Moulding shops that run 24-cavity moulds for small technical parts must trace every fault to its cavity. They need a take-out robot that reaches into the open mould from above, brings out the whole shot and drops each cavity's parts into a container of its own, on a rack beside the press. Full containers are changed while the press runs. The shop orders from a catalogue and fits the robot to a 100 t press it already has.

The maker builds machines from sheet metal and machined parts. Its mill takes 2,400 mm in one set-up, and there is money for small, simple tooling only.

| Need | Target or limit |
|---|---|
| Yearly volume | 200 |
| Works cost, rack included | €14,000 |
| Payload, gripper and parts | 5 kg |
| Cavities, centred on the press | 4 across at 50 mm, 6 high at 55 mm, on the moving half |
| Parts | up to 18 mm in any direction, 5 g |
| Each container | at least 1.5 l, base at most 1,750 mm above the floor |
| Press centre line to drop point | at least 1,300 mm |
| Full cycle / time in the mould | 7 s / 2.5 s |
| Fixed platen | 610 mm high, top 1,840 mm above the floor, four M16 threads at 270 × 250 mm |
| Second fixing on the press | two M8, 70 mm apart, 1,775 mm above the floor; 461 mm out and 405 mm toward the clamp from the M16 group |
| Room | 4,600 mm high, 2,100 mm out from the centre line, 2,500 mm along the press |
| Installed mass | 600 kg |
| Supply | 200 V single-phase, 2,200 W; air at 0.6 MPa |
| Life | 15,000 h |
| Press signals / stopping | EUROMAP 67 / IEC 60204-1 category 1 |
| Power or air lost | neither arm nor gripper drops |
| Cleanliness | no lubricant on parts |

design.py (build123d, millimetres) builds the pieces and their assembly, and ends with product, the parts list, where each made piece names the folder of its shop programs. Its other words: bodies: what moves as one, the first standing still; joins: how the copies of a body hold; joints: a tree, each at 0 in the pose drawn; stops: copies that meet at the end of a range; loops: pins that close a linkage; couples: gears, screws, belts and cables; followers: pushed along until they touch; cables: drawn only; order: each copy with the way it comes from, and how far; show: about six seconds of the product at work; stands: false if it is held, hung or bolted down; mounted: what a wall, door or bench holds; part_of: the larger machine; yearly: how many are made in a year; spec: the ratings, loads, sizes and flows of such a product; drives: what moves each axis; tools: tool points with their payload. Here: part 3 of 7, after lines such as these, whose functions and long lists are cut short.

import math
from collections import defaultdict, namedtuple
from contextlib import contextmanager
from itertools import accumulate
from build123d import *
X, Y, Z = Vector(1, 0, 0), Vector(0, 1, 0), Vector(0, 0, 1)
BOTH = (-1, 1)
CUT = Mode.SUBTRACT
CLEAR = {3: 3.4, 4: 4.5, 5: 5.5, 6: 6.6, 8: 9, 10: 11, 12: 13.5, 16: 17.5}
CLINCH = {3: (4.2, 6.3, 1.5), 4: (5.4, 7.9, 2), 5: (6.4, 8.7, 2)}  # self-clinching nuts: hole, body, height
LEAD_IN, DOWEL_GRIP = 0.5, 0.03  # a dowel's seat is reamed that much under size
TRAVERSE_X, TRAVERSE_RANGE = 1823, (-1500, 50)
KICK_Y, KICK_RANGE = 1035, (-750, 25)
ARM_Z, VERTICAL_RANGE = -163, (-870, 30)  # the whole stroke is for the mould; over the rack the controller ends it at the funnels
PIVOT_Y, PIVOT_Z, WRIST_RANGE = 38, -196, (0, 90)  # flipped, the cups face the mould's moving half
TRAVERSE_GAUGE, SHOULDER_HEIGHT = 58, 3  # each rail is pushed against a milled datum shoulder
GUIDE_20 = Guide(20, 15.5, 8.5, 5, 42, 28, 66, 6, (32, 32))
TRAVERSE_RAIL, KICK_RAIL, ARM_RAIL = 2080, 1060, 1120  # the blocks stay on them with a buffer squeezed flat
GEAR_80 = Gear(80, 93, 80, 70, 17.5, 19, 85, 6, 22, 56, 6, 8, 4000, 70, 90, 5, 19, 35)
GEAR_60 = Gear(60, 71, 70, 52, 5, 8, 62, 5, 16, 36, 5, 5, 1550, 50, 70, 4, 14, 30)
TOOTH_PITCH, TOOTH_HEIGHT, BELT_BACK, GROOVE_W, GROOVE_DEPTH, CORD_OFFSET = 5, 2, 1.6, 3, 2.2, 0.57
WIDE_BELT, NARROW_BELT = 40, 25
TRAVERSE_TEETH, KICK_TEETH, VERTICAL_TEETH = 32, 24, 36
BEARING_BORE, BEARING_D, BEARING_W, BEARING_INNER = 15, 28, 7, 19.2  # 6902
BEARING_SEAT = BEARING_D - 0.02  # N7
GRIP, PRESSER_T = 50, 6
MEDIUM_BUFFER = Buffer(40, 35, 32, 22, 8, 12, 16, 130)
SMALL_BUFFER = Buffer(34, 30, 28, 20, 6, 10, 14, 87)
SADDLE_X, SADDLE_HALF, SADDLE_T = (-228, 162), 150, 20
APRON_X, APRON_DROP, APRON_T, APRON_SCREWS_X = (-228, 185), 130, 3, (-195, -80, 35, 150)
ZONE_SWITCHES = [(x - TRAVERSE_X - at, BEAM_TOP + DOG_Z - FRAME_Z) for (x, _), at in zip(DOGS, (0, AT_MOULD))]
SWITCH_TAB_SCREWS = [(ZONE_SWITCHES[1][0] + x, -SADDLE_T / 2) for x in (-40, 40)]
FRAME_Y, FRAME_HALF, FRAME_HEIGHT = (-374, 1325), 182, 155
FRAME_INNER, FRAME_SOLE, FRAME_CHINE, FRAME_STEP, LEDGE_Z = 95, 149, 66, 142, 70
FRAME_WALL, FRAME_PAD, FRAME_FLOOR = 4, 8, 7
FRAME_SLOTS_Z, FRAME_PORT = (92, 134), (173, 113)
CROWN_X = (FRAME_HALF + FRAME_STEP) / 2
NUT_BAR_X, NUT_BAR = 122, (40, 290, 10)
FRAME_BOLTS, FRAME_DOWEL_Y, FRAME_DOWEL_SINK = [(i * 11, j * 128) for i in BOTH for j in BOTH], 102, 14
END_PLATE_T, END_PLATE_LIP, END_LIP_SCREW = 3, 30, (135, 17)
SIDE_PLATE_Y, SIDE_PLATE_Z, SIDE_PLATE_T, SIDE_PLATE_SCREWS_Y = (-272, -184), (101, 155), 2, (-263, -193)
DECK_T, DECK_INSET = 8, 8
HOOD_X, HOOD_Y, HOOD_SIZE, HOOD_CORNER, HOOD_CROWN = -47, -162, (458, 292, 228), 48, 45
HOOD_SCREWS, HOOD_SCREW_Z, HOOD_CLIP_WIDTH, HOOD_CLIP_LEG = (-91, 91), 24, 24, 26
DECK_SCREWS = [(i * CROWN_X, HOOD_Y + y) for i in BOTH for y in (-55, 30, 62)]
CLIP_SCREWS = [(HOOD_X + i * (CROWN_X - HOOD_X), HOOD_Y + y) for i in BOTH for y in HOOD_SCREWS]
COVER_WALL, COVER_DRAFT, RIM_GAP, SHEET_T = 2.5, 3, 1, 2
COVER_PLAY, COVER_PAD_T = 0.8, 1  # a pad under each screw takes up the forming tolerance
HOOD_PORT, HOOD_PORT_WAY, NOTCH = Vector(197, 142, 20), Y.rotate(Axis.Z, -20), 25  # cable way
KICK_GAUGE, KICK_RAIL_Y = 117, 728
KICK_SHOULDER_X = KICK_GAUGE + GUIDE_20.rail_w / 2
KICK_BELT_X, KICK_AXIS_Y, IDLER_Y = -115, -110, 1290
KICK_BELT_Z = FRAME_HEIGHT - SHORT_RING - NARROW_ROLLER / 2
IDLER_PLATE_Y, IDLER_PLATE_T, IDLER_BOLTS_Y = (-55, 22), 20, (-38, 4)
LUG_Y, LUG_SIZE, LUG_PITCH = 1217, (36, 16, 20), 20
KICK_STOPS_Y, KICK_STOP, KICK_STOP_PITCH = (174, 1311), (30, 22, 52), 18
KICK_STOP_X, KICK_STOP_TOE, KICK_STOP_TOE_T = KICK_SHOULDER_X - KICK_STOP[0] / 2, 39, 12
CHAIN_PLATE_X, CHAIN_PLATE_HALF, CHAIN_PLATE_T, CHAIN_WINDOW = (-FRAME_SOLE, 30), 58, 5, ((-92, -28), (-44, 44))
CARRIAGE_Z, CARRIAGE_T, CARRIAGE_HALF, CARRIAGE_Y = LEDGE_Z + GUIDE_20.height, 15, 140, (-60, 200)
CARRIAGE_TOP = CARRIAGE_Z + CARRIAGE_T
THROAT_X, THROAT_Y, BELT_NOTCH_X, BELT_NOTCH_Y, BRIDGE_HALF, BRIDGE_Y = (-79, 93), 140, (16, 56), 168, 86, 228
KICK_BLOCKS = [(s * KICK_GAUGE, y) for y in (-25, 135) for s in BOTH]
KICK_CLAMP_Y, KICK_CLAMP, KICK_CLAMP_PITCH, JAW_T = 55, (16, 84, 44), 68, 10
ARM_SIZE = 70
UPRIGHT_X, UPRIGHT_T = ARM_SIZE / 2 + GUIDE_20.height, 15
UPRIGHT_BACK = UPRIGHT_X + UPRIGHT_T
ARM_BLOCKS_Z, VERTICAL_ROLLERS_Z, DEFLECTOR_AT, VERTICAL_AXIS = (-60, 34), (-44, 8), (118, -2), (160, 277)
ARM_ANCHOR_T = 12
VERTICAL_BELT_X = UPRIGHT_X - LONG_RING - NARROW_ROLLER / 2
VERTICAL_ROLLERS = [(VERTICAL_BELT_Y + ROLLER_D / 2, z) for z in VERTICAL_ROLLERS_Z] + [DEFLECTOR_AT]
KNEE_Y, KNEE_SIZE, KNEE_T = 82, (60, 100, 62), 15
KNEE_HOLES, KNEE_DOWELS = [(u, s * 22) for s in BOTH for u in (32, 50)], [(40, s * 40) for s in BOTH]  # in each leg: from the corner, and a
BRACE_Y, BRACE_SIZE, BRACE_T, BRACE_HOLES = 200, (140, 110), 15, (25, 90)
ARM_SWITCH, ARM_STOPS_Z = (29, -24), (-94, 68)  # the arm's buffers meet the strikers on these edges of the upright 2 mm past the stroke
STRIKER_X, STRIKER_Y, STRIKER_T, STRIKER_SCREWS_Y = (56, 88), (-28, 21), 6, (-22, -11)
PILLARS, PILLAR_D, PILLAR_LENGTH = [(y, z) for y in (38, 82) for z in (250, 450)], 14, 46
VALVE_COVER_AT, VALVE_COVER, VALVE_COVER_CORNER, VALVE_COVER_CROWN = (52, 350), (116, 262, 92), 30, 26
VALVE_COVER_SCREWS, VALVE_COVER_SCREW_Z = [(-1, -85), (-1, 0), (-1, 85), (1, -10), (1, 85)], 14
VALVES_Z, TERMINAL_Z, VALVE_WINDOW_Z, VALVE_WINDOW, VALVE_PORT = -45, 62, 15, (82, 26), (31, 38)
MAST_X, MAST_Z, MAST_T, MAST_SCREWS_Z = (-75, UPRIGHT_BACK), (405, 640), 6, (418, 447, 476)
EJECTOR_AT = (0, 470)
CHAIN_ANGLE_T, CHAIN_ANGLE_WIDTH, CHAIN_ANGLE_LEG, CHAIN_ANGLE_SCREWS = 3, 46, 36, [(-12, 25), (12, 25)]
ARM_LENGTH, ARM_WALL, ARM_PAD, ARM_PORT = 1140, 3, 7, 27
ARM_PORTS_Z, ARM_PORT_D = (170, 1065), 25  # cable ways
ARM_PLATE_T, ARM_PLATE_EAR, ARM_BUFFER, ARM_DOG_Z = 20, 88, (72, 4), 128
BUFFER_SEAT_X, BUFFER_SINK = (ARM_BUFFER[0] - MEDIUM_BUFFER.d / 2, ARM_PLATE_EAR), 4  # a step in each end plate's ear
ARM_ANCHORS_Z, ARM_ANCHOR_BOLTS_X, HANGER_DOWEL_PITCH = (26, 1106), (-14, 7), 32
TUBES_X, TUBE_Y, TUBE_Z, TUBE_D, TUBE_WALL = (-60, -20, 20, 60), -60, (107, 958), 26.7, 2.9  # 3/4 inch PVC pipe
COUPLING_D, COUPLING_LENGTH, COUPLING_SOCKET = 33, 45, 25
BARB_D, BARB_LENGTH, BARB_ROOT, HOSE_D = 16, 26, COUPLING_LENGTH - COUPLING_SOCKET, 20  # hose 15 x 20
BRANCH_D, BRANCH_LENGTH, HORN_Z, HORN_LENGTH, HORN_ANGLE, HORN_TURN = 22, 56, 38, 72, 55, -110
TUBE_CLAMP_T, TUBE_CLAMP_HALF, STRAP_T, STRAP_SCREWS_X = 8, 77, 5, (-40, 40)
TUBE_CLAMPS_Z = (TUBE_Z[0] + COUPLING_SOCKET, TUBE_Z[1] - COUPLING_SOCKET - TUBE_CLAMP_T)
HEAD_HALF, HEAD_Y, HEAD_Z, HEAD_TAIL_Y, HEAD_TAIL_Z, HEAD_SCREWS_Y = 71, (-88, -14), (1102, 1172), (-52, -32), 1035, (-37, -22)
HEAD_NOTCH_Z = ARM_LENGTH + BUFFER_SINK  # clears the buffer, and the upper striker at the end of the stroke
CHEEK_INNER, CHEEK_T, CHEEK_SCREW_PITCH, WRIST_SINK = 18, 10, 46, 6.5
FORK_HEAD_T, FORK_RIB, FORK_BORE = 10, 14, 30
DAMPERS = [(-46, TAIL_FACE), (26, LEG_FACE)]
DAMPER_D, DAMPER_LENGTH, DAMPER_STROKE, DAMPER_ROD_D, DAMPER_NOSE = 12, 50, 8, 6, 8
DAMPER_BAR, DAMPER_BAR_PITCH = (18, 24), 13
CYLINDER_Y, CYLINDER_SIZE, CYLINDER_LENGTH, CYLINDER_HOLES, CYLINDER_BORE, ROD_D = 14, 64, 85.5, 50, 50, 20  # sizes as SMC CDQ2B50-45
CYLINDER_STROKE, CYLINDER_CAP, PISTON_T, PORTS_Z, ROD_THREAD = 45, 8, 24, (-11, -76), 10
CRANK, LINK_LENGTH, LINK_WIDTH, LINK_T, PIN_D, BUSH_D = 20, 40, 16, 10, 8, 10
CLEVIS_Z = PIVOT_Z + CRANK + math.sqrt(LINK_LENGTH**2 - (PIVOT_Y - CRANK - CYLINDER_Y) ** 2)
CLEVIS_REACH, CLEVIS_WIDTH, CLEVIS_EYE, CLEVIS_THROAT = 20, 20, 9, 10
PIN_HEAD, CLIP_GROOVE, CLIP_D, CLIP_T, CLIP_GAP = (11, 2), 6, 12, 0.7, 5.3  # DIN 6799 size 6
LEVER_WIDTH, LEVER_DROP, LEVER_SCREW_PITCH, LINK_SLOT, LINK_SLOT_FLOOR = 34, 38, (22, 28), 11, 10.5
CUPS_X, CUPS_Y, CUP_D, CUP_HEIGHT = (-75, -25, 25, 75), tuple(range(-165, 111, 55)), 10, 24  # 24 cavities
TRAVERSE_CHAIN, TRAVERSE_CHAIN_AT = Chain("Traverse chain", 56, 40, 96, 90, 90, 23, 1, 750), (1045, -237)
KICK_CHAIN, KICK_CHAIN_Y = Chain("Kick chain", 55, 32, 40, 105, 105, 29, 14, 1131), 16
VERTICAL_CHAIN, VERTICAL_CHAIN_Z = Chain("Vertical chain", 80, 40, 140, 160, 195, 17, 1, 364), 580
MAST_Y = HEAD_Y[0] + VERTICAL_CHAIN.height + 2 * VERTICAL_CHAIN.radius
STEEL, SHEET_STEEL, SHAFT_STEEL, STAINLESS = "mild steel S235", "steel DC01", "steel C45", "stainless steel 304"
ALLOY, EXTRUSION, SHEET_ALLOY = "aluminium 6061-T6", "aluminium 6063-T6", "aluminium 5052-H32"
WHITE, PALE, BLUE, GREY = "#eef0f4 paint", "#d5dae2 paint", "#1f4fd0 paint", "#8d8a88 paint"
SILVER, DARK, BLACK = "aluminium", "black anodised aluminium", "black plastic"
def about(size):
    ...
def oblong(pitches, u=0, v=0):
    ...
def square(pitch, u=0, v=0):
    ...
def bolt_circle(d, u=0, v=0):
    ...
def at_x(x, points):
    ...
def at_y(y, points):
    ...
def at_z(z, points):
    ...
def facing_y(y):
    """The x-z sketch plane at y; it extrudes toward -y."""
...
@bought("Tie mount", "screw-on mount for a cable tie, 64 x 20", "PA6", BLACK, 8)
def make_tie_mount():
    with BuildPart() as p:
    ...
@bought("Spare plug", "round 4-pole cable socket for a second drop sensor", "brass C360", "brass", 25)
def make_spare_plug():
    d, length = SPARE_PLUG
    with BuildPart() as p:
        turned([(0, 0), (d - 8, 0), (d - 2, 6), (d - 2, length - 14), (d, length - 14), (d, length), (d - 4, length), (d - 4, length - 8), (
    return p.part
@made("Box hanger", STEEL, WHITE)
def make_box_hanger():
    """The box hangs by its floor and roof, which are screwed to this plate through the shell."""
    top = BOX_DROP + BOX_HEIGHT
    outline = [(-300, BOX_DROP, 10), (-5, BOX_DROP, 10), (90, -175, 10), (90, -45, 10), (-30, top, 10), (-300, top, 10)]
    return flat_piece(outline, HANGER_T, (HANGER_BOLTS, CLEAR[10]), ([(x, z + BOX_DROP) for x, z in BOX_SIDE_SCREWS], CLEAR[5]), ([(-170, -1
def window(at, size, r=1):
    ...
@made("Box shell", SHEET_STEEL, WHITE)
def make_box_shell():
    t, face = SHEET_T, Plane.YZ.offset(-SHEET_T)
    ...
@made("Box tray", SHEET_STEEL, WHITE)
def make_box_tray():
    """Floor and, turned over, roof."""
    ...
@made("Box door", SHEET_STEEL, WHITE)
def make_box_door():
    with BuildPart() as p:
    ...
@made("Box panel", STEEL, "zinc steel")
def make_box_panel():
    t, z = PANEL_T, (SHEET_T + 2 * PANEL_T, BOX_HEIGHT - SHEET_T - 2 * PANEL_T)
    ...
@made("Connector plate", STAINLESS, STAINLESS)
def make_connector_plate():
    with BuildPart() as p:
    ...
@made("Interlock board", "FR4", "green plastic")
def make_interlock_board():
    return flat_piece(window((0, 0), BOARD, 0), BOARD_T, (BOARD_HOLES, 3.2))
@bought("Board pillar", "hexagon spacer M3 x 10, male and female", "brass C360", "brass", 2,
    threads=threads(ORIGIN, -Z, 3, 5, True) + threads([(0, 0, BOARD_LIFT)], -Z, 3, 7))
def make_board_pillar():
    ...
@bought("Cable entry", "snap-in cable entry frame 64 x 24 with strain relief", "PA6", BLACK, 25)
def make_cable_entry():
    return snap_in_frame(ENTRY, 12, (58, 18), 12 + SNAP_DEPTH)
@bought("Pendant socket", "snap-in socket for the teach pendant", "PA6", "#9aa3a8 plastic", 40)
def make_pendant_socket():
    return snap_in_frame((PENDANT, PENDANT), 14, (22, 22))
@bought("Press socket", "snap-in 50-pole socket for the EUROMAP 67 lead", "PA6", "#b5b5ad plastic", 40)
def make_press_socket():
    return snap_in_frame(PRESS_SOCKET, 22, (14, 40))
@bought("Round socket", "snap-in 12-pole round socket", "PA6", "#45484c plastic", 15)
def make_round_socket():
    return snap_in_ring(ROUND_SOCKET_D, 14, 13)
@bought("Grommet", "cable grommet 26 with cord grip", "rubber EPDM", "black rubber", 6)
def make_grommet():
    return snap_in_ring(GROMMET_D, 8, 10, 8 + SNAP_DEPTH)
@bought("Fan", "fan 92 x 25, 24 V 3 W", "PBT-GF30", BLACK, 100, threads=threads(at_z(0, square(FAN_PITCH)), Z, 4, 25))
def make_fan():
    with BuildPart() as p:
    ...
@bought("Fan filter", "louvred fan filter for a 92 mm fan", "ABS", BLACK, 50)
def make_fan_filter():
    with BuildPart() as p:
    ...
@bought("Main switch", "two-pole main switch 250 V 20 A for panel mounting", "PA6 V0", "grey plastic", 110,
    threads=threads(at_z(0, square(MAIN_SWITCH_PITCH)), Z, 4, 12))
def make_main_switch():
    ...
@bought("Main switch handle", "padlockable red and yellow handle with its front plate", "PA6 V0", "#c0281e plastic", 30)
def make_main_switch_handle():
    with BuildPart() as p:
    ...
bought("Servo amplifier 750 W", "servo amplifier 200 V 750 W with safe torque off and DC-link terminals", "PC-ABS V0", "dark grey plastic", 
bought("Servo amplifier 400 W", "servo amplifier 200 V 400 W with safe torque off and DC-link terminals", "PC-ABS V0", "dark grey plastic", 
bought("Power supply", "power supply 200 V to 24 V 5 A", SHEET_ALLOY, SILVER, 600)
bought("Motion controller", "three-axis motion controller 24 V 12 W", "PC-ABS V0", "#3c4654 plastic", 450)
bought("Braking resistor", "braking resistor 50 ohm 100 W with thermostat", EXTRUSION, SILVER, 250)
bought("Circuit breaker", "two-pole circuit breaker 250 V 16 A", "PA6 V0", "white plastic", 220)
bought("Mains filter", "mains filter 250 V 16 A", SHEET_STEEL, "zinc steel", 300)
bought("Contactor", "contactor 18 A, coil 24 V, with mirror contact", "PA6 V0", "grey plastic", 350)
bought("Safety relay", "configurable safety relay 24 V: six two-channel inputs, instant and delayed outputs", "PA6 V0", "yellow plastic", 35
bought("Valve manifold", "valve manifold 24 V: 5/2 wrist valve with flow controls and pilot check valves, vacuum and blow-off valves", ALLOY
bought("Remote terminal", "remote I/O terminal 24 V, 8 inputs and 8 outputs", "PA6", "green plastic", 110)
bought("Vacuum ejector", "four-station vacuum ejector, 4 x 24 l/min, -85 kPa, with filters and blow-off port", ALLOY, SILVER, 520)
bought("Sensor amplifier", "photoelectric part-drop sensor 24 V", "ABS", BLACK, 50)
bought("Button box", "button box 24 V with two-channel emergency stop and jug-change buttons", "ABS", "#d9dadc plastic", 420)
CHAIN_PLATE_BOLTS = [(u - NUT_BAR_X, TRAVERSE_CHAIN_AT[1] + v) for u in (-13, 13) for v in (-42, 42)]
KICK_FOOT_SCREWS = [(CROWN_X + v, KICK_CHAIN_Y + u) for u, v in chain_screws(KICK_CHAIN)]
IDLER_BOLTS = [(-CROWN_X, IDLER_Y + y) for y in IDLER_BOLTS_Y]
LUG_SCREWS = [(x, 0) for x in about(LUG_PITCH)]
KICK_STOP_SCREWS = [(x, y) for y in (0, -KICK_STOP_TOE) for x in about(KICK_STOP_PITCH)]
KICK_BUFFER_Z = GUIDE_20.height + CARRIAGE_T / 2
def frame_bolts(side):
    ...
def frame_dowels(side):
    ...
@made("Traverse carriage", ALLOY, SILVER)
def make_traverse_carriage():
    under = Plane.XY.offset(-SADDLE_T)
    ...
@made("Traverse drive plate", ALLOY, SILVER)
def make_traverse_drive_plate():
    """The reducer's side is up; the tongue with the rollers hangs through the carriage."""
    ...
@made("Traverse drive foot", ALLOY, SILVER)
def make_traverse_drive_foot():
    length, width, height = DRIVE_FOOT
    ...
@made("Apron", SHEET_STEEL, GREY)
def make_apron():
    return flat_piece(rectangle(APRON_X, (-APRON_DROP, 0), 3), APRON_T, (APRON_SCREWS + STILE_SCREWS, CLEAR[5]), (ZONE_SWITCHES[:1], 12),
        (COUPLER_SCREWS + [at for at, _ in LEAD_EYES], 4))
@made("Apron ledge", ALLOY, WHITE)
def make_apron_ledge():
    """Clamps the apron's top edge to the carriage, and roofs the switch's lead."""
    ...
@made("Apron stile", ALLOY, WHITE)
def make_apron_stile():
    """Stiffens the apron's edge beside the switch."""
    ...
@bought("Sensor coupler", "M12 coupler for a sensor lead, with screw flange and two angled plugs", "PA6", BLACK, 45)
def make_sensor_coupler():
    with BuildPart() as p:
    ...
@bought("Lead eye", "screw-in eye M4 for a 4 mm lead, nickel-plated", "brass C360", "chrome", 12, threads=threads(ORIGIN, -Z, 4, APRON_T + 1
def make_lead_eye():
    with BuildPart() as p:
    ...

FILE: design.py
@made("Switch tab", SHEET_STEEL, GREY)
def make_switch_tab():
    x, z = ZONE_SWITCHES[1]
    outline = [(x - 16, z - 16, 6), (x + 16, z - 16, 6), (x + 50, -SADDLE_T, 6), (x + 50, 0, 3), (x - 50, 0, 3), (x - 50, -SADDLE_T, 6)]
    return flat_piece(outline, APRON_T, (SWITCH_TAB_SCREWS, CLEAR[5]), ([(x, z)], 12))


def kick_section(stock=0):
    """Outline and the two chambers of the kick beam, as (distance from the frame's middle, height); stock is left on the rail's seat, to be milled off."""
    face, wall, shoulder = FRAME_HALF, FRAME_WALL, KICK_SHOULDER_X - stock
    seat = [(FRAME_STEP, LEDGE_Z + SHOULDER_HEIGHT), (shoulder, LEDGE_Z + SHOULDER_HEIGHT), (shoulder, LEDGE_Z + stock), (FRAME_INNER, LEDGE_Z + stock)]
    tee = [(0, 2.5), (2.5, 2.5), (2.5, 5), (7, 5)]
    grooves = [(face - u, z + s * v) for z in FRAME_SLOTS_Z for s in BOTH for u, v in tee[::-s]]
    outline = [(FRAME_INNER, 0), (FRAME_SOLE, 0), (face, FRAME_CHINE), *grooves, (face, FRAME_HEIGHT), (FRAME_STEP, FRAME_HEIGHT), *seat]
    web, behind, port, roof = FRAME_STEP + wall, face - 11, FRAME_PORT[1], FRAME_HEIGHT - FRAME_PAD
    lower = [(FRAME_INNER + wall, FRAME_FLOOR), (FRAME_SOLE - 1, FRAME_FLOOR), (face - wall, FRAME_CHINE + 1), (face - wall, LEDGE_Z), (web, LEDGE_Z),
        (web, LEDGE_Z - FRAME_PAD), (FRAME_INNER + wall, LEDGE_Z - FRAME_PAD)]
    upper = [(web, LEDGE_Z + wall), (face - wall, LEDGE_Z + wall), (face - wall, FRAME_SLOTS_Z[0] - 9), (behind, FRAME_SLOTS_Z[0] - 9), (behind, port - 9),
        (behind - 5, port - 5), (behind - 5, port + 5),
             (behind, port + 9), (behind, roof - 5), (face - wall, roof - 5), (face - wall, roof), (web, roof)]
    return outline, lower, upper


def kick_beam(side):
    """What both kick beams have; side is the sign of x."""
    length = FRAME_Y[1] - FRAME_Y[0]
    for loop, mode in zip(kick_section(), (Mode.ADD, CUT, CUT)):
        prism(facing_y(FRAME_Y[1]), [(side * u, z) for u, z in loop], length, mode)
    holes([(side * KICK_GAUGE, KICK_RAIL_Y + y, LEDGE_Z) for y in rail_holes(KICK_RAIL)], -Z, 5, FRAME_PAD)
    holes(at_z(0, frame_bolts(side)), Z, CLEAR[8], FRAME_FLOOR)
    seats(at_z(0, frame_dowels(side)), Z, PIN_D, FRAME_FLOOR)
    holes(at_z(FRAME_HEIGHT, [(x, y) for x, y in DECK_SCREWS if x * side > 0]), -Z, 5, FRAME_PAD)
    for s, y in zip((1, -1), FRAME_Y):
        blind_taps([(side * FRAME_PORT[0], y, FRAME_PORT[1])], s * Y, 6, 16)
        holes([(side * END_LIP_SCREW[0], y + s * END_LIP_SCREW[1], 0)], Z, 5, FRAME_FLOOR)


@made("Outer kick beam", EXTRUSION, SILVER)
def make_outer_kick_beam():
    with BuildPart() as p:
        kick_beam(1)
        holes([(KICK_STOP_X + u, y + v, LEDGE_Z) for y in KICK_STOPS_Y for u, v in KICK_STOP_SCREWS], -Z, 6, FRAME_PAD)
        holes(at_z(FRAME_HEIGHT, KICK_FOOT_SCREWS), -Z, 4, FRAME_PAD)
        blind_taps([(FRAME_HALF, y, FRAME_PORT[1]) for y in SIDE_PLATE_SCREWS_Y], -X, 5, 10)
    return p.part


@made("Inner kick beam", EXTRUSION, SILVER)
def make_inner_kick_beam():
    with BuildPart() as p:
        kick_beam(-1)
        holes(at_z(0, CHAIN_PLATE_BOLTS), Z, 5, FRAME_FLOOR)
        holes(at_z(FRAME_HEIGHT, IDLER_BOLTS), -Z, 6, FRAME_PAD)
        holes([(u - CROWN_X, LUG_Y, FRAME_HEIGHT) for u, _ in LUG_SCREWS], -Z, 5, FRAME_PAD)
    return p.part


@made("Nut bar", STEEL, "zinc steel")
def make_nut_bar():
    return flat_piece(window((0, 0), NUT_BAR, 5), NUT_BAR[2], (FRAME_BOLTS, 8))


@made("Frame end plate", SHEET_STEEL, BLUE, inside="#c9cbd0 paint")
def make_frame_end_plate():
    """Its inside face is y = 0; the lip goes under the kick beams."""
    t = END_PLATE_T
    side = [(FRAME_INNER - 1, t), (FRAME_INNER - 1, t + 1), (FRAME_SOLE, t + 1), (FRAME_HALF + 1, FRAME_CHINE, 25), (FRAME_HALF + 1, FRAME_HEIGHT, 4)]
    with BuildPart() as p:
        prism(facing_y(0), side + [(-c[0], *c[1:]) for c in reversed(side)], t)
        fold((0, 0, t), -Z, Y, 2 * (FRAME_INNER - 1), END_PLATE_LIP, t)  # relieved at the beams' edges
        block(about(2 * FRAME_SOLE), (t + 1, END_PLATE_LIP - t), (-t, 0))
        holes([(s * FRAME_PORT[0], 0, FRAME_PORT[1]) for s in BOTH], -Y, CLEAR[6], t)
        holes([(s * END_LIP_SCREW[0], END_LIP_SCREW[1], 0) for s in BOTH], -Z, CLEAR[5], t)
    return p.part


@made("Side plate", STAINLESS, STAINLESS)
def make_side_plate():
    return flat_piece(rectangle(SIDE_PLATE_Y, SIDE_PLATE_Z, 2), SIDE_PLATE_T, ([(y, FRAME_PORT[1]) for y in SIDE_PLATE_SCREWS_Y], CLEAR[5]))


CHAIN_END_X = TRAVERSE_CHAIN_AT[0] + TRAVERSE_CHAIN.reach - TRAVERSE_X
CHAIN_PLATE_SCREWS = [(CHAIN_END_X + u, TRAVERSE_CHAIN_AT[1] + v) for u, v in chain_screws(TRAVERSE_CHAIN)]


@made("Chain plate", STEEL, "black paint")
def make_chain_plate():
    middle = Plane((0, TRAVERSE_CHAIN_AT[1], 0))
    with BuildPart() as p:
        prism(middle, rectangle(CHAIN_PLATE_X, about(2 * CHAIN_PLATE_HALF), 5), CHAIN_PLATE_T)
        prism(middle, rectangle(*CHAIN_WINDOW, 8), CHAIN_PLATE_T, CUT)
        holes(at_z(0, CHAIN_PLATE_BOLTS + CHAIN_PLATE_SCREWS), Z, CLEAR[5], CHAIN_PLATE_T)
    return p.part


@made("Motor deck", ALLOY, DARK)
def make_motor_deck():
    with BuildPart() as p:
        prism(Plane.XY, window((HOOD_X, HOOD_Y), (HOOD_SIZE[0] - 2 * DECK_INSET, HOOD_SIZE[1] - 2 * DECK_INSET), HOOD_CORNER), DECK_T)
        prism(Plane.XY, window((20, HOOD_Y - 12), (200, 206), 15), DECK_T, CUT)
        seats([(KICK_BELT_X, KICK_AXIS_Y, DECK_T)], -Z, GEAR_60.pilot, DECK_T)
        holes(at_z(0, bolt_circle(GEAR_60.circle, KICK_BELT_X, KICK_AXIS_Y) + DECK_SCREWS), Z, CLEAR[5], DECK_T)
        holes(at_z(0, CLIP_SCREWS), Z, 5, DECK_T)
    return p.part


def cover_form(size, corner, crown, inset=0, below=0):
    """The drafted, rounded body of a formed cover, open toward -z; inset gives its inside, below runs it on past the rim."""
    grow = below * math.tan(math.radians(COVER_DRAFT)) - inset
    with BuildPart() as p:
        with BuildSketch(Plane.XY.offset(-below)):
            Rectangle(size[0] + 2 * grow, size[1] + 2 * grow)
        extrude(amount=size[2] + below - inset, taper=COVER_DRAFT)
        fillet(p.edges().group_by(Axis.Z)[1], corner - inset)
        fillet(p.edges().group_by(Axis.Z)[-1], crown - inset)
    return p.part


def cover_screw(size, side, y, z):
    """Where a screw meets a cover's drafted side, and the way out of it."""
    draft = math.radians(COVER_DRAFT)
    return Vector(side * (size[0] / 2 - z * math.tan(draft)), y, z), Vector(side * math.cos(draft), 0, math.sin(draft))


def formed_cover(size, corner, crown, screws, screw_z, port, port_way):
    """The cables' notch is open to the rim, so that the cover lifts off them."""
    outside, inside = cover_form(size, corner, crown), cover_form(size, corner, crown, COVER_WALL, 1)
    with BuildPart() as p:
        add(outside)
        add(inside, mode=CUT)
        split(bisect_by=Plane.XY.offset(RIM_GAP))
        for side, y in screws:
            at, out = cover_screw(size, side, y, screw_z)
            holes([at + out], -out, CLEAR[4], COVER_WALL + 2)
        prism(Plane(port - port_way * 10, Z.cross(port_way), port_way), rectangle(about(NOTCH), (-port.Z, NOTCH / 2)), 20, CUT)
    return p.part


def cover_lip_start(size, z):
    """Where the bend of a sheet that lies at z starts, so that its lip lies along the cover's inside."""
    draft = math.radians(COVER_DRAFT)
    return size[0] / 2 - (z + 2 * SHEET_T) * math.tan(draft) - (COVER_WALL + COVER_PLAY + 2 * SHEET_T) / math.cos(draft)


@made("Hood", "ABS", "white plastic")
def make_hood():
    return formed_cover(HOOD_SIZE, HOOD_CORNER, HOOD_CROWN, [(s, y) for s in BOTH for y in HOOD_SCREWS], HOOD_SCREW_Z, HOOD_PORT, HOOD_PORT_WAY)


@bought("Cover pad", "self-adhesive rubber washer 4.5 x 14 x 1, 80 Shore A", "rubber EPDM", "black rubber", 0.2)
def make_cover_pad():
    return ring(CLEAR[4], 14, COVER_PAD_T)


@made("Hood clip", SHEET_STEEL, "zinc steel")
def make_hood_clip():
    """In the hood's coordinates, on its +x side."""
    start = cover_lip_start(HOOD_SIZE, DECK_T)
    at, out = cover_screw(HOOD_SIZE, 1, 0, HOOD_SCREW_Z)
    with BuildPart() as p:
        block((CROWN_X - HOOD_X - 9, start), about(HOOD_CLIP_WIDTH), (DECK_T, DECK_T + SHEET_T))
        fold((start, 0, DECK_T + SHEET_T), X, Z, HOOD_CLIP_WIDTH, HOOD_CLIP_LEG, SHEET_T, 90 + COVER_DRAFT)
        holes([(CROWN_X - HOOD_X, 0, DECK_T)], Z, CLEAR[5], SHEET_T)
        holes([at], -out, CLINCH[4][0], 8)
    return p.part


@made("Idler plate", ALLOY, SILVER)
def make_idler_plate():
    with BuildPart() as p:
        prism(Plane.XY, rectangle((2 - FRAME_HALF - KICK_BELT_X, 17), IDLER_PLATE_Y, 5), IDLER_PLATE_T)
        seats([(0, 0, IDLER_PLATE_T)], -Z, BEARING_BORE, IDLER_PLATE_T)
        slots(Plane.XY, [(-CROWN_X - KICK_BELT_X, y) for y in IDLER_BOLTS_Y], 16, CLEAR[6], IDLER_PLATE_T, 90)
    return p.part


@made("Jack lug", ALLOY, SILVER)
def make_jack_lug():
    with BuildPart() as p:
        block(about(LUG_SIZE[0]), about(LUG_SIZE[1]), (0, LUG_SIZE[2]))
        holes(at_z(0, LUG_SCREWS), Z, CLEAR[5], LUG_SIZE[2])
        holes([(0, -LUG_SIZE[1] / 2, LUG_SIZE[2] / 2)], Y, 6, LUG_SIZE[1])
    return p.part


@made("Kick stop", ALLOY, SILVER)
def make_kick_stop():
    """The buffer goes into either face."""
    width, thick, high = KICK_STOP
    with BuildPart() as p:
        block(about(width), about(thick), (0, high))
        block(about(width), (-KICK_STOP_TOE - 10, 0), (0, KICK_STOP_TOE_T))
        holes(at_z(0, KICK_STOP_SCREWS), Z, CLEAR[6], high)
        holes([(0, thick / 2, KICK_BUFFER_Z)], -Y, SMALL_BUFFER.screw, thick)
    return p.part


# ---------------------------------------------------------------- kick carriage

KICK_BLOCK_SCREWS = [hole for centre in KICK_BLOCKS for hole in oblong(GUIDE_20.holes, *centre)]
ARM_BLOCK_SCREWS = [hole for z in ARM_BLOCKS_Z for hole in oblong(GUIDE_20.holes, 0, z)]
KICK_BELT_BACK = KICK_BELT_X + pulley_d(KICK_TEETH) / 2 + BELT_BACK
KICK_CLAMP_BOLTS = [(KICK_BELT_BACK + KICK_CLAMP[0] / 2, KICK_CLAMP_Y + y) for y in about(KICK_CLAMP_PITCH)]
KNEE_BOLTS, CARRIAGE_DOWELS = ([(UPRIGHT_BACK + u, KNEE_Y + v) for u, v in pattern] for pattern in (KNEE_HOLES, KNEE_DOWELS))
KNEE_SCREWS, UPRIGHT_DOWELS = ([(KNEE_Y + v, CARRIAGE_TOP + u) for u, v in pattern] for pattern in (KNEE_HOLES, KNEE_DOWELS))
BRACE_BOLTS, BRACE_SCREWS = [(UPRIGHT_X - 20 - u, BRACE_Y) for u in BRACE_HOLES], [(BRACE_Y, CARRIAGE_TOP + u) for u in BRACE_HOLES]
STRIKER_SCREWS = [(UPRIGHT_X + UPRIGHT_T / 2, y) for y in STRIKER_SCREWS_Y]
CHAIN_ANGLE_AT = (KICK_CHAIN_Y + KICK_CHAIN.reach + KICK_CHAIN.pitch / 2 - KICK_Y, FRAME_HEIGHT + KICK_CHAIN.height + 2 * KICK_CHAIN.radius)
CHAIN_ANGLE_BOLTS = [(CHAIN_ANGLE_AT[0] + u, CHAIN_ANGLE_AT[1] + v) for u, v in CHAIN_ANGLE_SCREWS]
MAST_SCREWS = [(UPRIGHT_X + UPRIGHT_T / 2, z) for z in MAST_SCREWS_Z]
MAST_CHAIN_SCREWS = [(v, VERTICAL_CHAIN_Z + u) for u, v in chain_screws(VERTICAL_CHAIN)]
UPRIGHT_OUTLINE = [(STRIKER_Y[0], ARM_STOPS_Z[0], 2), (28, ARM_STOPS_Z[0], 10), (50, -62, 10), (92, -62, 20), (135, -22, 20), (135, CARRIAGE_TOP + 2, 3),
    (212, CARRIAGE_TOP + 2, 6), (212, 345, 20), (MAST_Y, MAST_Z[0]), (MAST_Y, 490), (25, 490, 10), (25, ARM_STOPS_Z[1], 3), (STRIKER_Y[0], ARM_STOPS_Z[1], 2)]


@made("Kick carriage", ALLOY, SILVER)
def make_kick_carriage():
    front, back = CARRIAGE_Y
    notch = [(BELT_NOTCH_X[0], THROAT_Y, 5), (BELT_NOTCH_X[0], BELT_NOTCH_Y, 5), (BELT_NOTCH_X[1], BELT_NOTCH_Y, 5), (BELT_NOTCH_X[1], THROAT_Y, 5)]
    throat = [(THROAT_X[0], front, 5), (THROAT_X[0], THROAT_Y, 10), *notch, (THROAT_X[1], THROAT_Y, 10), (THROAT_X[1], front, 5)]
    side = [(CARRIAGE_HALF, front, 5), (CARRIAGE_HALF, back, 5), (BRIDGE_HALF, back, 5), (BRIDGE_HALF, BRIDGE_Y, 10)]
    with BuildPart() as p:
        prism(Plane.XY, throat + side + [(-c[0], *c[1:]) for c in reversed(side)], CARRIAGE_T)
        counterbores(at_z(CARRIAGE_T, KICK_BLOCK_SCREWS), -Z, 5, CARRIAGE_T, 6)
        holes(at_z(0, KNEE_BOLTS), Z, 8, CARRIAGE_T)
        seats(at_z(CARRIAGE_T, CARRIAGE_DOWELS), -Z, PIN_D - DOWEL_GRIP, CARRIAGE_T)
        holes(at_z(0, BRACE_BOLTS), Z, CLEAR[8], CARRIAGE_T)
        holes(at_z(0, KICK_CLAMP_BOLTS), Z, 6, CARRIAGE_T)
    return p.part


@made("Kick belt post", ALLOY, SILVER)
def make_kick_belt_post():
    thick, length, height = KICK_CLAMP
    with BuildPart() as p:
        block((0, thick), about(length), (0, height))
        holes([(thick / 2, y, 0) for y in about(KICK_CLAMP_PITCH)], Z, CLEAR[6], height)
        holes([(0, u, KICK_BELT_Z - CARRIAGE_TOP + v) for u, v in clamp_screws(NARROW_BELT)], X, CLEAR[5], thick)
    return p.part

@made("Kick belt jaw", ALLOY, SILVER)
def make_kick_belt_jaw():
    width = about(clamp_width(NARROW_BELT))
    with BuildPart() as p:
        block(about(GRIP), width, (-JAW_T, 0))
        belt_grooves(0, width)
        holes(at_z(0, clamp_screws(NARROW_BELT)), -Z, 5, JAW_T)
    return p.part


@made("Upright plate", ALLOY, DARK)
def make_upright_plate():
    """Sketched in the carriage's y and z; the motor's side is up."""
    t = UPRIGHT_T
    with BuildPart() as p:
        prism(Plane.XY, UPRIGHT_OUTLINE, t)
        prism(Plane.XY, [(185, 375, 10), (305, 425, 10), (305, 465, 10), (185, 465, 10)], t, CUT)
        seats(at_z(t, [VERTICAL_AXIS]), -Z, GEAR_80.pilot, t)
        seats(at_z(t, VERTICAL_ROLLERS), -Z, BEARING_BORE, t)
        seats(at_z(t, UPRIGHT_DOWELS), -Z, PIN_D - DOWEL_GRIP, t)
        holes(at_z(0, bolt_circle(GEAR_80.circle, *VERTICAL_AXIS)), Z, CLEAR[6], t)
        counterbores(at_z(t, ARM_BLOCK_SCREWS), -Z, 5, t, 6)
        holes(at_z(0, KNEE_SCREWS), Z, 8, t)
        holes(at_z(0, BRACE_SCREWS), Z, CLEAR[8], t)
        holes(at_z(0, PILLARS + CHAIN_ANGLE_BOLTS), Z, 5, t)
        holes(at_z(0, [ARM_SWITCH]), Z, 12, t)
        blind_taps([(MAST_Y, z, t / 2) for z in MAST_SCREWS_Z], -X, 6, 17)
        for s, z in zip(BOTH, ARM_STOPS_Z):
            blind_taps([(y, z, t / 2) for y in STRIKER_SCREWS_Y], -s * Y, 4, 8)
    return p.part


@made("Upright knee", ALLOY, SILVER)
def make_upright_knee():
    reach, width, height = KNEE_SIZE
    with BuildPart() as p:
        prism(facing_y(width / 2), [(0, 0), (reach, 0), (reach, KNEE_T), (KNEE_T, KNEE_T, 10), (KNEE_T, height), (0, height)], width)
        holes(at_z(0, KNEE_HOLES), Z, CLEAR[8], KNEE_T)
        seats(at_z(0, KNEE_DOWELS), Z, PIN_D, KNEE_T)
        holes([(0, v, u) for u, v in KNEE_HOLES], X, CLEAR[8], KNEE_T)
        seats([(0, v, u) for u, v in KNEE_DOWELS], X, PIN_D, KNEE_T)
    return p.part


@made("Upright brace", ALLOY, SILVER)
def make_upright_brace():
    """Sketched in the carriage's x and z; it props the upright against the carriage's bridge."""
    toe, top = UPRIGHT_X - BRACE_SIZE[0], CARRIAGE_TOP + BRACE_SIZE[1]
    with BuildPart() as p:
        prism(Plane.XY, [(toe, CARRIAGE_TOP), (UPRIGHT_X, CARRIAGE_TOP), (UPRIGHT_X, top), (UPRIGHT_X - 25, top, 10), (toe, CARRIAGE_TOP + 25, 10)], BRACE_T)
        blind_taps([(x, CARRIAGE_TOP, BRACE_T / 2) for x, _ in BRACE_BOLTS], Y, 8, 18)
        blind_taps([(UPRIGHT_X, z, BRACE_T / 2) for _, z in BRACE_SCREWS], -X, 8, 18)
    return p.part


@made("Arm striker", STEEL, "zinc steel")
def make_arm_striker():
    return flat_piece(rectangle(STRIKER_X, STRIKER_Y, 3), STRIKER_T, (STRIKER_SCREWS, CLEAR[4]))


@made("Chain mast", ALLOY, DARK)
def make_chain_mast():
    return flat_piece(rectangle(MAST_X, MAST_Z, 4), MAST_T, (MAST_SCREWS, CLEAR[6]), (MAST_CHAIN_SCREWS, CLEAR[5]), (ears("Vacuum ejector", *EJECTOR_AT), 4))


CHAIN_ANGLE_HOLES = [(CROWN_X - UPRIGHT_BACK + v, u - KICK_CHAIN.pitch / 2) for u, v in chain_screws(KICK_CHAIN)]


@made("Chain angle", SHEET_STEEL, "black paint")
def make_chain_angle():
    t = CHAIN_ANGLE_T
    with BuildPart() as p:
        block((2 * t, FRAME_HALF - UPRIGHT_BACK), about(CHAIN_ANGLE_WIDTH), (0, t))
        fold((2 * t, 0, t), -X, Z, CHAIN_ANGLE_WIDTH, CHAIN_ANGLE_LEG, t)
        holes(at_x(0, CHAIN_ANGLE_SCREWS), X, CLEAR[5], t)
        holes(at_z(0, CHAIN_ANGLE_HOLES), Z, CLEAR[5], t)
    return p.part


@made("Valve pillar", ALLOY, SILVER)
def make_valve_pillar():
    return ring(CLEAR[5], PILLAR_D, PILLAR_LENGTH)


VALVE_TRAY_BOLTS = [(y - VALVE_COVER_AT[0], z - VALVE_COVER_AT[1]) for y, z in PILLARS]
VALVE_UNIT_SCREWS = ears("Valve manifold", 0, VALVES_Z) + ears("Remote terminal", 0, TERMINAL_Z)
VALVE_COVER_PORT, VALVE_COVER_PORT_WAY = cover_screw(VALVE_COVER, 1, *VALVE_PORT)[0], X


@made("Valve tray", SHEET_STEEL, "zinc steel")
def make_valve_tray():
    start, length = cover_lip_start(VALVE_COVER, 0), VALVE_COVER[1] - 2 * VALVE_COVER_CORNER - 6
    with BuildPart() as p:
        block((-start, start), about(length), (0, SHEET_T))
        prism(Plane.XY, window((0, 0), (2 * start - 8, VALVE_COVER[1] - 12), 22), SHEET_T)
        for s in BOTH:
            fold((s * start, 0, SHEET_T), s * X, Z, length, 24, SHEET_T, 90 + COVER_DRAFT)
        for side, y in VALVE_COVER_SCREWS:
            at, out = cover_screw(VALVE_COVER, side, y, VALVE_COVER_SCREW_Z)
            holes([at], -out, CLINCH[4][0], 8)
        slots(Plane.XY, [(0, VALVE_WINDOW_Z)], *VALVE_WINDOW, SHEET_T)
        holes(at_z(0, VALVE_TRAY_BOLTS), Z, CLEAR[5], SHEET_T)
        holes(at_z(0, VALVE_UNIT_SCREWS), Z, CLINCH[4][0], SHEET_T)
    return p.part


@bought("Tray grommet", "grommet strip for 2 mm sheet, cut to length", "rubber EPDM", "black rubber", 2)
def make_tray_grommet():
    length, width = VALVE_WINDOW
    with BuildPart() as p:
        for z, grow, t, mode in ((-1, 3, 1, Mode.ADD), (0, -0.1, SHEET_T, Mode.ADD), (SHEET_T, 1.4, 1, Mode.ADD), (-1, -2, SHEET_T + 2, CUT)):
            slots(Plane.XY.offset(z), [(0, 0)], length + grow, width + grow, t, mode=mode)
    return p.part


@made("Valve cover", "ABS", "white plastic")
def make_valve_cover():
    return formed_cover(VALVE_COVER, VALVE_COVER_CORNER, VALVE_COVER_CROWN, VALVE_COVER_SCREWS, VALVE_COVER_SCREW_Z, VALVE_COVER_PORT, VALVE_COVER_PORT_WAY)


# ---------------------------------------------------------------- arm

ARM_HALF = ARM_SIZE / 2
ARM_JACK = (VERTICAL_BELT_X, ARM_HALF + 5)
HEAD_CHAIN_SCREWS = [(v, VERTICAL_CHAIN_Z + VERTICAL_CHAIN.reach - ARM_Z + u) for u, v in chain_screws(VERTICAL_CHAIN)]
HEAD_SCREWS = [(y, ARM_LENGTH + ARM_PLATE_T / 2) for y in HEAD_SCREWS_Y]
HANGER_DOWELS = [(z, ARM_ANCHOR_BOLTS_X[1] - VERTICAL_BELT_X) for z in about(HANGER_DOWEL_PITCH)]


def four_sides(side):
    """One side of a square section, repeated round it."""
    return [(c * x - s * y, s * x + c * y) for c, s in ((1, 0), (0, 1), (-1, 0), (0, -1)) for x, y in side]


def arm_chamber():
    """Each wall has a pad for threads, each corner a boss for the end screws."""
    wall, pad, boss = ARM_HALF - ARM_WALL, ARM_HALF - ARM_PAD, ARM_PORT - 5
    return four_sides([(boss + 2, -boss), (wall, -boss), (wall, -19), (pad, -18), (pad, 18), (wall, 19), (wall, boss), (boss + 2, boss)])


@made("Arm", EXTRUSION, SILVER)
def make_arm():
    with BuildPart() as p:
        prism(Plane.XY, rectangle(about(ARM_SIZE), about(ARM_SIZE), 3), ARM_LENGTH)
        prism(Plane.XY, arm_chamber(), ARM_LENGTH, CUT)
        holes([(ARM_HALF, 0, ARM_LENGTH / 2 + z) for z in rail_holes(ARM_RAIL)], -X, 5, ARM_PAD)
        holes([(x, ARM_HALF, z) for x in ARM_ANCHOR_BOLTS_X for z in ARM_ANCHORS_Z], -Y, 6, ARM_PAD)
        seats([(VERTICAL_BELT_X + v, ARM_HALF, ARM_ANCHORS_Z[0] + u) for u, v in HANGER_DOWELS], -Y, 6 - DOWEL_GRIP, ARM_PAD)
        holes([(0, -ARM_HALF, z + TUBE_CLAMP_T / 2) for z in TUBE_CLAMPS_Z], Y, 4, ARM_PAD)
        for way, z in zip((Y, -Y), ARM_PORTS_Z):
            holes([(0, 0, z)], way, ARM_PORT_D, ARM_HALF)
        blind_taps([(ARM_HALF, ARM_SWITCH[0], ARM_DOG_Z + u) for u, _ in DOG_SCREWS], -X, 4, 7.5)
        blind_taps(at_z(0, square(2 * ARM_PORT)), Z, 6, 16)
        blind_taps(at_z(ARM_LENGTH, square(2 * ARM_PORT)), -Z, 6, 18)
    return p.part


@bought("Arm grommet", f"open rubber grommet {ARM_PORT_D} for a {ARM_PAD} mm wall", "rubber EPDM", "black rubber", 3)
def make_arm_grommet():
    d, bore = ARM_PORT_D, ARM_PORT_D - 5
    with BuildPart() as p:
        turned([(bore, -ARM_PAD - 3), (d - 1, -ARM_PAD - 3), (d + 1.2, -ARM_PAD), (d - 0.1, -ARM_PAD), (d - 0.1, 0), (d + 6, 0), (d + 4, 2), (bore, 2)])
    return p.part


ARM_ANCHOR_BOLTS = [(0, x - VERTICAL_BELT_X) for x in ARM_ANCHOR_BOLTS_X]


def arm_belt_jaw():
    """What both ends of the arm's belt are clamped on; x runs up the arm, y across it from the belt's middle."""
    edge, far = clamp_width(NARROW_BELT) / 2, ARM_ANCHOR_BOLTS[0][1] - 12
    block(about(GRIP), (-edge, edge), (0, ARM_ANCHOR_T))
    block(about(GRIP), (far, -edge), (0, ARM_ANCHOR_T - 3))
    belt_grooves(ARM_ANCHOR_T, (-edge, edge))
    holes(at_z(0, clamp_screws(NARROW_BELT)), Z, 5, ARM_ANCHOR_T)


@made("Arm belt hanger", ALLOY, SILVER)
def make_arm_belt_hanger():
    """The arm hangs on this end of the belt, by a dowel; a diamond pin keeps it square."""
    with BuildPart() as p:
        arm_belt_jaw()
        holes(at_z(0, ARM_ANCHOR_BOLTS), Z, CLEAR[6], ARM_ANCHOR_T)
        seats(at_z(ARM_ANCHOR_T - 3, HANGER_DOWELS), -Z, 6, ARM_ANCHOR_T)
    return p.part


@made("Arm belt anchor", ALLOY, SILVER)
def make_arm_belt_anchor():
    """The upper end: a jack screw in line with the belt draws it tight and holds it."""
    with BuildPart() as p:
        arm_belt_jaw()
        slots(Plane.XY, ARM_ANCHOR_BOLTS, 16, CLEAR[6], ARM_ANCHOR_T)
        blind_taps([(GRIP / 2, 0, ARM_JACK[1] - ARM_HALF)], -X, 5, 17)
    return p.part


@made("Arm head plate", ALLOY, SILVER)
def make_arm_head_plate():
    front, bar, back = HEAD_Y[0] + VERTICAL_CHAIN.height + 3, HEAD_Y[1], ARM_HALF + 14
    ear = [(HEAD_HALF, bar + 4, 7), (ARM_PLATE_EAR, 0, 5), (ARM_PLATE_EAR, 20, 6), (UPRIGHT_X - 4, 20, 7)]
    outline = [(-HEAD_HALF, front), (HEAD_HALF, front), *ear, (UPRIGHT_X - 4, back, 6), (-ARM_HALF - 2, back, 6), (-ARM_HALF - 2, bar, 9), (-HEAD_HALF, bar)]
    with BuildPart() as p:
        prism(Plane.XY, outline, ARM_PLATE_T)
        block(BUFFER_SEAT_X, (front, back), (0, BUFFER_SINK), CUT)
        holes(at_z(0, square(2 * ARM_PORT)), Z, CLEAR[6], ARM_PLATE_T)
        holes(at_z(0, [ARM_JACK]), Z, CLEAR[5], ARM_PLATE_T)
        holes(at_z(0, [ARM_BUFFER]), Z, MEDIUM_BUFFER.screw, ARM_PLATE_T)
        for s in BOTH:
            blind_taps([(s * HEAD_HALF, y, ARM_PLATE_T / 2) for y in HEAD_SCREWS_Y], -s * X, 4, 10)
    return p.part


@made("Arm chain bracket", SHEET_ALLOY, WHITE)
def make_arm_chain_bracket():
    t, front = SHEET_T, HEAD_Y[0]
    with BuildPart() as p:
        block(about(2 * (HEAD_HALF - t)), (front - t, front), HEAD_Z)
        for s in BOTH:
            fold((s * (HEAD_HALF - t), front, sum(HEAD_Z) / 2), s * X, Y, HEAD_Z[1] - HEAD_Z[0], HEAD_Y[1] - front + t, t)
            block((s * HEAD_HALF, s * (HEAD_HALF + t)), HEAD_TAIL_Y, (HEAD_TAIL_Z, HEAD_Z[0]))
            block((s * HEAD_HALF, s * (HEAD_HALF + t)), (HEAD_TAIL_Y[1], HEAD_Y[1]), (HEAD_Z[0], HEAD_NOTCH_Z), CUT)
            holes(at_x(s * HEAD_HALF, HEAD_SCREWS), s * X, CLEAR[4], t)
        holes(at_y(front, HEAD_CHAIN_SCREWS), -Y, CLEAR[5], t)
    return p.part


@made("Suction tube", "PVC", "white plastic")
def make_suction_tube():
    return ring(TUBE_D - 2 * TUBE_WALL, TUBE_D, TUBE_Z[1] - TUBE_Z[0])


@bought("Tube coupling", "PVC hose adapter, 3/4 inch socket to 16 mm barb", "PVC", "white plastic", 28)
def make_tube_coupling():
    """z = 0 is the bottom of its socket."""
    shoulder = BARB_ROOT
    with BuildPart() as p:
        turned([(TUBE_D + 0.1, 0), (TUBE_D + 0.1, -COUPLING_SOCKET), (COUPLING_D, -COUPLING_SOCKET), (COUPLING_D, shoulder - 2), (COUPLING_D - 4, shoulder),
            (BARB_D, shoulder), (BARB_D, shoulder + BARB_LENGTH), (11, shoulder + BARB_LENGTH), (11, 0)])
    return p.part


@bought("Hose branch", "PVC Y-branch, 16 mm socket to 16 mm barb, its spare leg capped", "PVC", "white plastic", 42)
def make_hose_branch():
    """z = 0 is the mouth of its socket; the spare leg leans toward +x."""
    fork, way, tip = Vector(0, 0, HORN_Z), Z.rotate(Axis.Y, HORN_ANGLE), BRANCH_LENGTH + BARB_LENGTH
    with BuildPart() as p:
        rods([fork], way, BRANCH_D - 1, HORN_LENGTH)
        fillet(p.edges().filter_by(GeomType.CIRCLE).sort_by(Axis.X)[-1], 8)
        rods(ORIGIN, Z, BRANCH_D, BRANCH_LENGTH)
        rods(ORIGIN, Z, BARB_D, tip)
        holes(ORIGIN, Z, BARB_D + 0.1, BARB_LENGTH + 0.5)
        holes(ORIGIN, Z, 11, tip)
        holes([fork], way, 10, HORN_LENGTH - 6)
    return p.part


@made("Tube saddle", ALLOY, SILVER)
def make_tube_saddle():
    """y = 0 is the line of the tubes; the back lies on the arm."""
    back, middle = -TUBE_Y - ARM_HALF, TUBE_CLAMP_T / 2
    with BuildPart() as p:
        prism(Plane.XY, [(-TUBE_CLAMP_HALF, 0.5), (TUBE_CLAMP_HALF, 0.5), (TUBE_CLAMP_HALF, back, 10), (-TUBE_CLAMP_HALF, back, 10)], TUBE_CLAMP_T)
        holes([(x, 0, 0) for x in TUBES_X], Z, TUBE_D, TUBE_CLAMP_T)
        holes([(0, 0, middle)], Y, CLEAR[4], back)
        blind_taps([(x, 0.5, middle) for x in STRAP_SCREWS_X], Y, 4, 12)
    return p.part


@made("Tube strap", ALLOY, SILVER)
def make_tube_strap():
    with BuildPart() as p:
        rods([(x, 0, 0) for x in TUBES_X], Z, TUBE_D + 7, TUBE_CLAMP_T)
        block((TUBES_X[0], TUBES_X[-1]), (-0.5 - STRAP_T, 0), (0, TUBE_CLAMP_T))
        block(about(200), (-0.5, TUBE_D), (0, TUBE_CLAMP_T), CUT)
        holes([(x, 0, 0) for x in TUBES_X], Z, TUBE_D, TUBE_CLAMP_T)
        holes([(x, 0, TUBE_CLAMP_T / 2) for x in (0, *STRAP_SCREWS_X)], -Y, CLEAR[4], 2 * STRAP_T)
    return p.part


# ---------------------------------------------------------------- wrist and tool

LEVER_SCREWS = oblong(LEVER_SCREW_PITCH)
DAMPER_BAR_RISE = DAMPER_NOSE + DAMPER_BAR[1] / 2
DAMPER_BAR_SCREWS = [(y, face + DAMPER_BAR_RISE + z) for y, face in DAMPERS for z in about(DAMPER_BAR_PITCH)]
FORK_TOP = -PIVOT_Z - ARM_PLATE_T - CYLINDER_LENGTH - FORK_HEAD_T
CHEEK_SCREWS = [(CYLINDER_Y - PIVOT_Y + y, FORK_TOP - FORK_RIB / 2) for y in about(CHEEK_SCREW_PITCH)]
CYLINDER_OUTLINE = window((0, 0), (CYLINDER_SIZE, CYLINDER_SIZE), 4)
CUPS = [(x, y) for x in CUPS_X for y in CUPS_Y]


@made("Wrist base", ALLOY, SILVER)
def make_wrist_base():
    side, back = ARM_HALF, CYLINDER_Y + CYLINDER_SIZE / 2
    near, far = (ARM_BUFFER[1] + y for y in about(MEDIUM_BUFFER.base))
    ear = [(side, near - 12, 8), (ARM_PLATE_EAR, near, 8), (ARM_PLATE_EAR, far, 8), (side, far + 12, 8)]
    with BuildPart() as p:
        prism(Plane.XY, [(-side, -side, 3), (side, -side, 3), *ear, (side, back, 3), (-side, back, 3)], ARM_PLATE_T)
        block(BUFFER_SEAT_X, (-side, back), (ARM_PLATE_T - BUFFER_SINK, ARM_PLATE_T), CUT)
        counterbores(at_z(0, square(2 * ARM_PORT)), Z, 6, ARM_PLATE_T, WRIST_SINK)
        holes(at_z(0, square(CYLINDER_HOLES, 0, CYLINDER_Y)), Z, 6, ARM_PLATE_T)
        holes(at_z(0, [ARM_BUFFER]), Z, MEDIUM_BUFFER.screw, ARM_PLATE_T)
    return p.part


@made("Fork head", ALLOY, DARK)
def make_fork_head():
    """Hangs from z = 0 under the cylinder, on the same four screws; the cheeks lie against its rib."""
    height = FORK_HEAD_T + FORK_RIB
    with BuildPart() as p:
        prism(Plane.XY, CYLINDER_OUTLINE, -FORK_HEAD_T)
        block(about(2 * CHEEK_INNER), about(CYLINDER_SIZE), (-height, 0))
        holes(ORIGIN, -Z, FORK_BORE, height)
        counterbores(at_z(-FORK_HEAD_T, square(CYLINDER_HOLES)), Z, 6, FORK_HEAD_T, WRIST_SINK)
        holes([(CHEEK_INNER, y, FORK_RIB / 2 - height) for y in about(CHEEK_SCREW_PITCH)], -X, 6, 2 * CHEEK_INNER)
    return p.part


@made("Wrist cheek", ALLOY, SILVER)
def make_wrist_cheek():
    return wrist_cheek(1)


@made("Wrist counter cheek", ALLOY, SILVER)
def make_wrist_counter_cheek():
    return wrist_cheek(-1)


def wrist_cheek(hand):
    """About the pivot, the bearing's side up."""
    front, back = (CYLINDER_Y - PIVOT_Y + y for y in about(CYLINDER_SIZE))
    nose = LEVER_DROP - 2
    outline = [(front, FORK_TOP), (front, 6, 12), (-12, -22, 22), (18, -22, 22), (nose, 22, 20), (nose, 58, 10), (back, FORK_TOP)]
    with BuildPart() as p:
        prism(Plane.XY, [(hand * c[0], *c[1:]) for c in outline], CHEEK_T)
        seats([(0, 0, CHEEK_T)], -Z, BEARING_SEAT, BEARING_W)
        holes(ORIGIN, Z, BEARING_D - 3, CHEEK_T)
        holes([(hand * (CYLINDER_Y - PIVOT_Y), round(CLEVIS_Z - PIVOT_Z), 0)], Z, PIN_HEAD[0] + 2, CHEEK_T)  # the clevis pin goes in through it
        holes([(hand * y, z, 0) for y, z in DAMPER_BAR_SCREWS], Z, CLEAR[4], CHEEK_T)
        holes([(hand * y, z, 0) for y, z in CHEEK_SCREWS], Z, CLEAR[6], CHEEK_T)
    return p.part


@made("Damper bar", ALLOY, SILVER)
def make_damper_bar():
    """It spans the cheeks and carries one shock absorber, which is screwed up or down in it to set the end of the flip."""
    width, height = DAMPER_BAR
    with BuildPart() as p:
        block(about(2 * CHEEK_INNER), about(width), about(height))
        holes([(0, 0, -height / 2)], Z, DAMPER_D, height)
        for s in BOTH:
            blind_taps([(s * CHEEK_INNER, 0, z) for z in about(DAMPER_BAR_PITCH)], -s * X, 4, 7.1)
    return p.part


DAMPER = f"hydraulic shock absorber M12x1, stroke {DAMPER_STROKE}, 8 J, with side-load guide, built-in stop and lock nut"
DAMPER_CHAMBER_Z, DAMPER_PISTON = 15, (8, 5)


@bought("Shock absorber", DAMPER, SHAFT_STEEL, "blackened steel", 35, threads=threads(ORIGIN, Z, DAMPER_D, DAMPER_NOSE + DAMPER_BAR[1], True, 1))
def make_shock_absorber():
    """z = 0 is its stop face."""
    with BuildPart() as p:
        rods(ORIGIN, Z, DAMPER_D, DAMPER_LENGTH)
        with BuildSketch(Plane.XY.offset(DAMPER_NOSE + DAMPER_BAR[1])):
            RegularPolygon(7, 6, major_radius=False)
        extrude(amount=4)
        holes(ORIGIN, Z, DAMPER_ROD_D + 0.1, DAMPER_CHAMBER_Z)
        holes([(0, 0, DAMPER_CHAMBER_Z)], Z, DAMPER_PISTON[0] + 0.1, DAMPER_STROKE + DAMPER_PISTON[1])
    return p.part


@bought("Shock absorber plunger", DAMPER, SHAFT_STEEL, "chrome", 5)
def make_shock_absorber_plunger():
    length = DAMPER_CHAMBER_Z + DAMPER_STROKE
    with BuildPart() as p:
        rods(ORIGIN, Z, DAMPER_ROD_D, length)
        fillet(p.edges().sort_by(Axis.Z)[0], 2)
        rods([(0, 0, length)], Z, *DAMPER_PISTON)
    return p.part


CYLINDER = f"compact air cylinder {CYLINDER_BORE} x {CYLINDER_STROKE}, double acting, with two reed switches"


@bought("Wrist cylinder", CYLINDER, EXTRUSION, SILVER, 520)
def make_wrist_cylinder():
    with BuildPart() as p:
        prism(Plane.XY.offset(-CYLINDER_LENGTH), CYLINDER_OUTLINE, CYLINDER_LENGTH)
        holes([(0, 0, -CYLINDER_CAP)], -Z, CYLINDER_BORE, CYLINDER_STROKE + PISTON_T)
        holes([(0, 0, -CYLINDER_CAP)], -Z, ROD_D + 0.1, CYLINDER_LENGTH)
        holes(at_z(0, square(CYLINDER_HOLES)), -Z, CLEAR[6], CYLINDER_LENGTH)
        holes([(0, CYLINDER_SIZE / 2, z) for z in PORTS_Z], -Y, 6, 9)
    return p.part


ROD_END_Z = CLEVIS_Z + CLEVIS_REACH + ARM_PLATE_T


@bought("Wrist piston", CYLINDER, SHAFT_STEEL, "chrome", 260, threads=threads([(0, 0, ROD_END_Z)], Z, ROD_THREAD, 15))
def make_wrist_piston():
    """The shock absorbers end its travel 2.5 short of each cap."""
    crown = -CYLINDER_CAP - CYLINDER_STROKE / 2 + CRANK
    with BuildPart() as p:
        rods([(0, 0, crown)], -Z, CYLINDER_BORE - 0.1, PISTON_T)
        rods([(0, 0, ROD_END_Z)], Z, ROD_D, crown - ROD_END_Z)
        holes([(0, 0, ROD_END_Z)], Z, ROD_THREAD, 15)
    return p.part


@made("Rod clevis", SHAFT_STEEL, "blackened steel")
def make_rod_clevis():
    with BuildPart() as p:
        block(about(CLEVIS_WIDTH), about(2 * CLEVIS_EYE), (-CLEVIS_EYE, CLEVIS_REACH))
        block(about(LINK_T + 0.6), about(2 * CLEVIS_EYE), (-CLEVIS_EYE, CLEVIS_THROAT), CUT)
        holes([(0, 0, CLEVIS_REACH)], -Z, ROD_THREAD, CLEVIS_REACH - CLEVIS_THROAT)
        seats([(CLEVIS_WIDTH / 2, 0, 0)], -X, PIN_D, CLEVIS_WIDTH)
    return p.part


CLIP_AT = CLEVIS_WIDTH + 0.2

PIECES["Pin clip"] = {"bought": f"DIN6799 {CLIP_GROOVE}"}


@bought("Clevis pin", f"grooved clevis pin {PIN_D} x {CLEVIS_WIDTH} with head, slip fit", SHAFT_STEEL, "zinc steel", 11)
def make_clevis_pin():
    (head, head_t), d, groove_end, tip = PIN_HEAD, PIN_D - 0.03, CLIP_AT + CLIP_T + 0.04, CLEVIS_WIDTH + 3
    with BuildPart() as p:
        turned([(0, -head_t), (head, -head_t), (head, 0), (d, 0), (d, CLIP_AT), (CLIP_GROOVE, CLIP_AT), (CLIP_GROOVE, groove_end), (d, groove_end),
            (d, tip - LEAD_IN), (d - 2 * LEAD_IN, tip), (0, tip)])
    return p.part


def make_pin_clip():
    with BuildPart() as p:
        rods(ORIGIN, Z, CLIP_D, CLIP_T)
        holes(ORIGIN, Z, CLIP_GROOVE, CLIP_T)
        block((0, CLIP_D), about(CLIP_GAP), (0, CLIP_T), CUT)
    return p.part


@made("Wrist link", ALLOY, SILVER)
def make_wrist_link():
    with BuildPart() as p:
        with BuildSketch():
            with Locations((LINK_LENGTH / 2, 0)):
                SlotCenterToCenter(LINK_LENGTH, LINK_WIDTH)
        extrude(amount=LINK_T)
        seats([(0, 0, LINK_T), (LINK_LENGTH, 0, LINK_T)], -Z, BUSH_D, LINK_T)
    return p.part


@bought("Link bush", "sintered bronze bush 8 x 10 x 10", "sintered bronze", "bronze", 2)
def make_link_bush():
    return ring(PIN_D + 0.04, BUSH_D + 0.03, LINK_T)
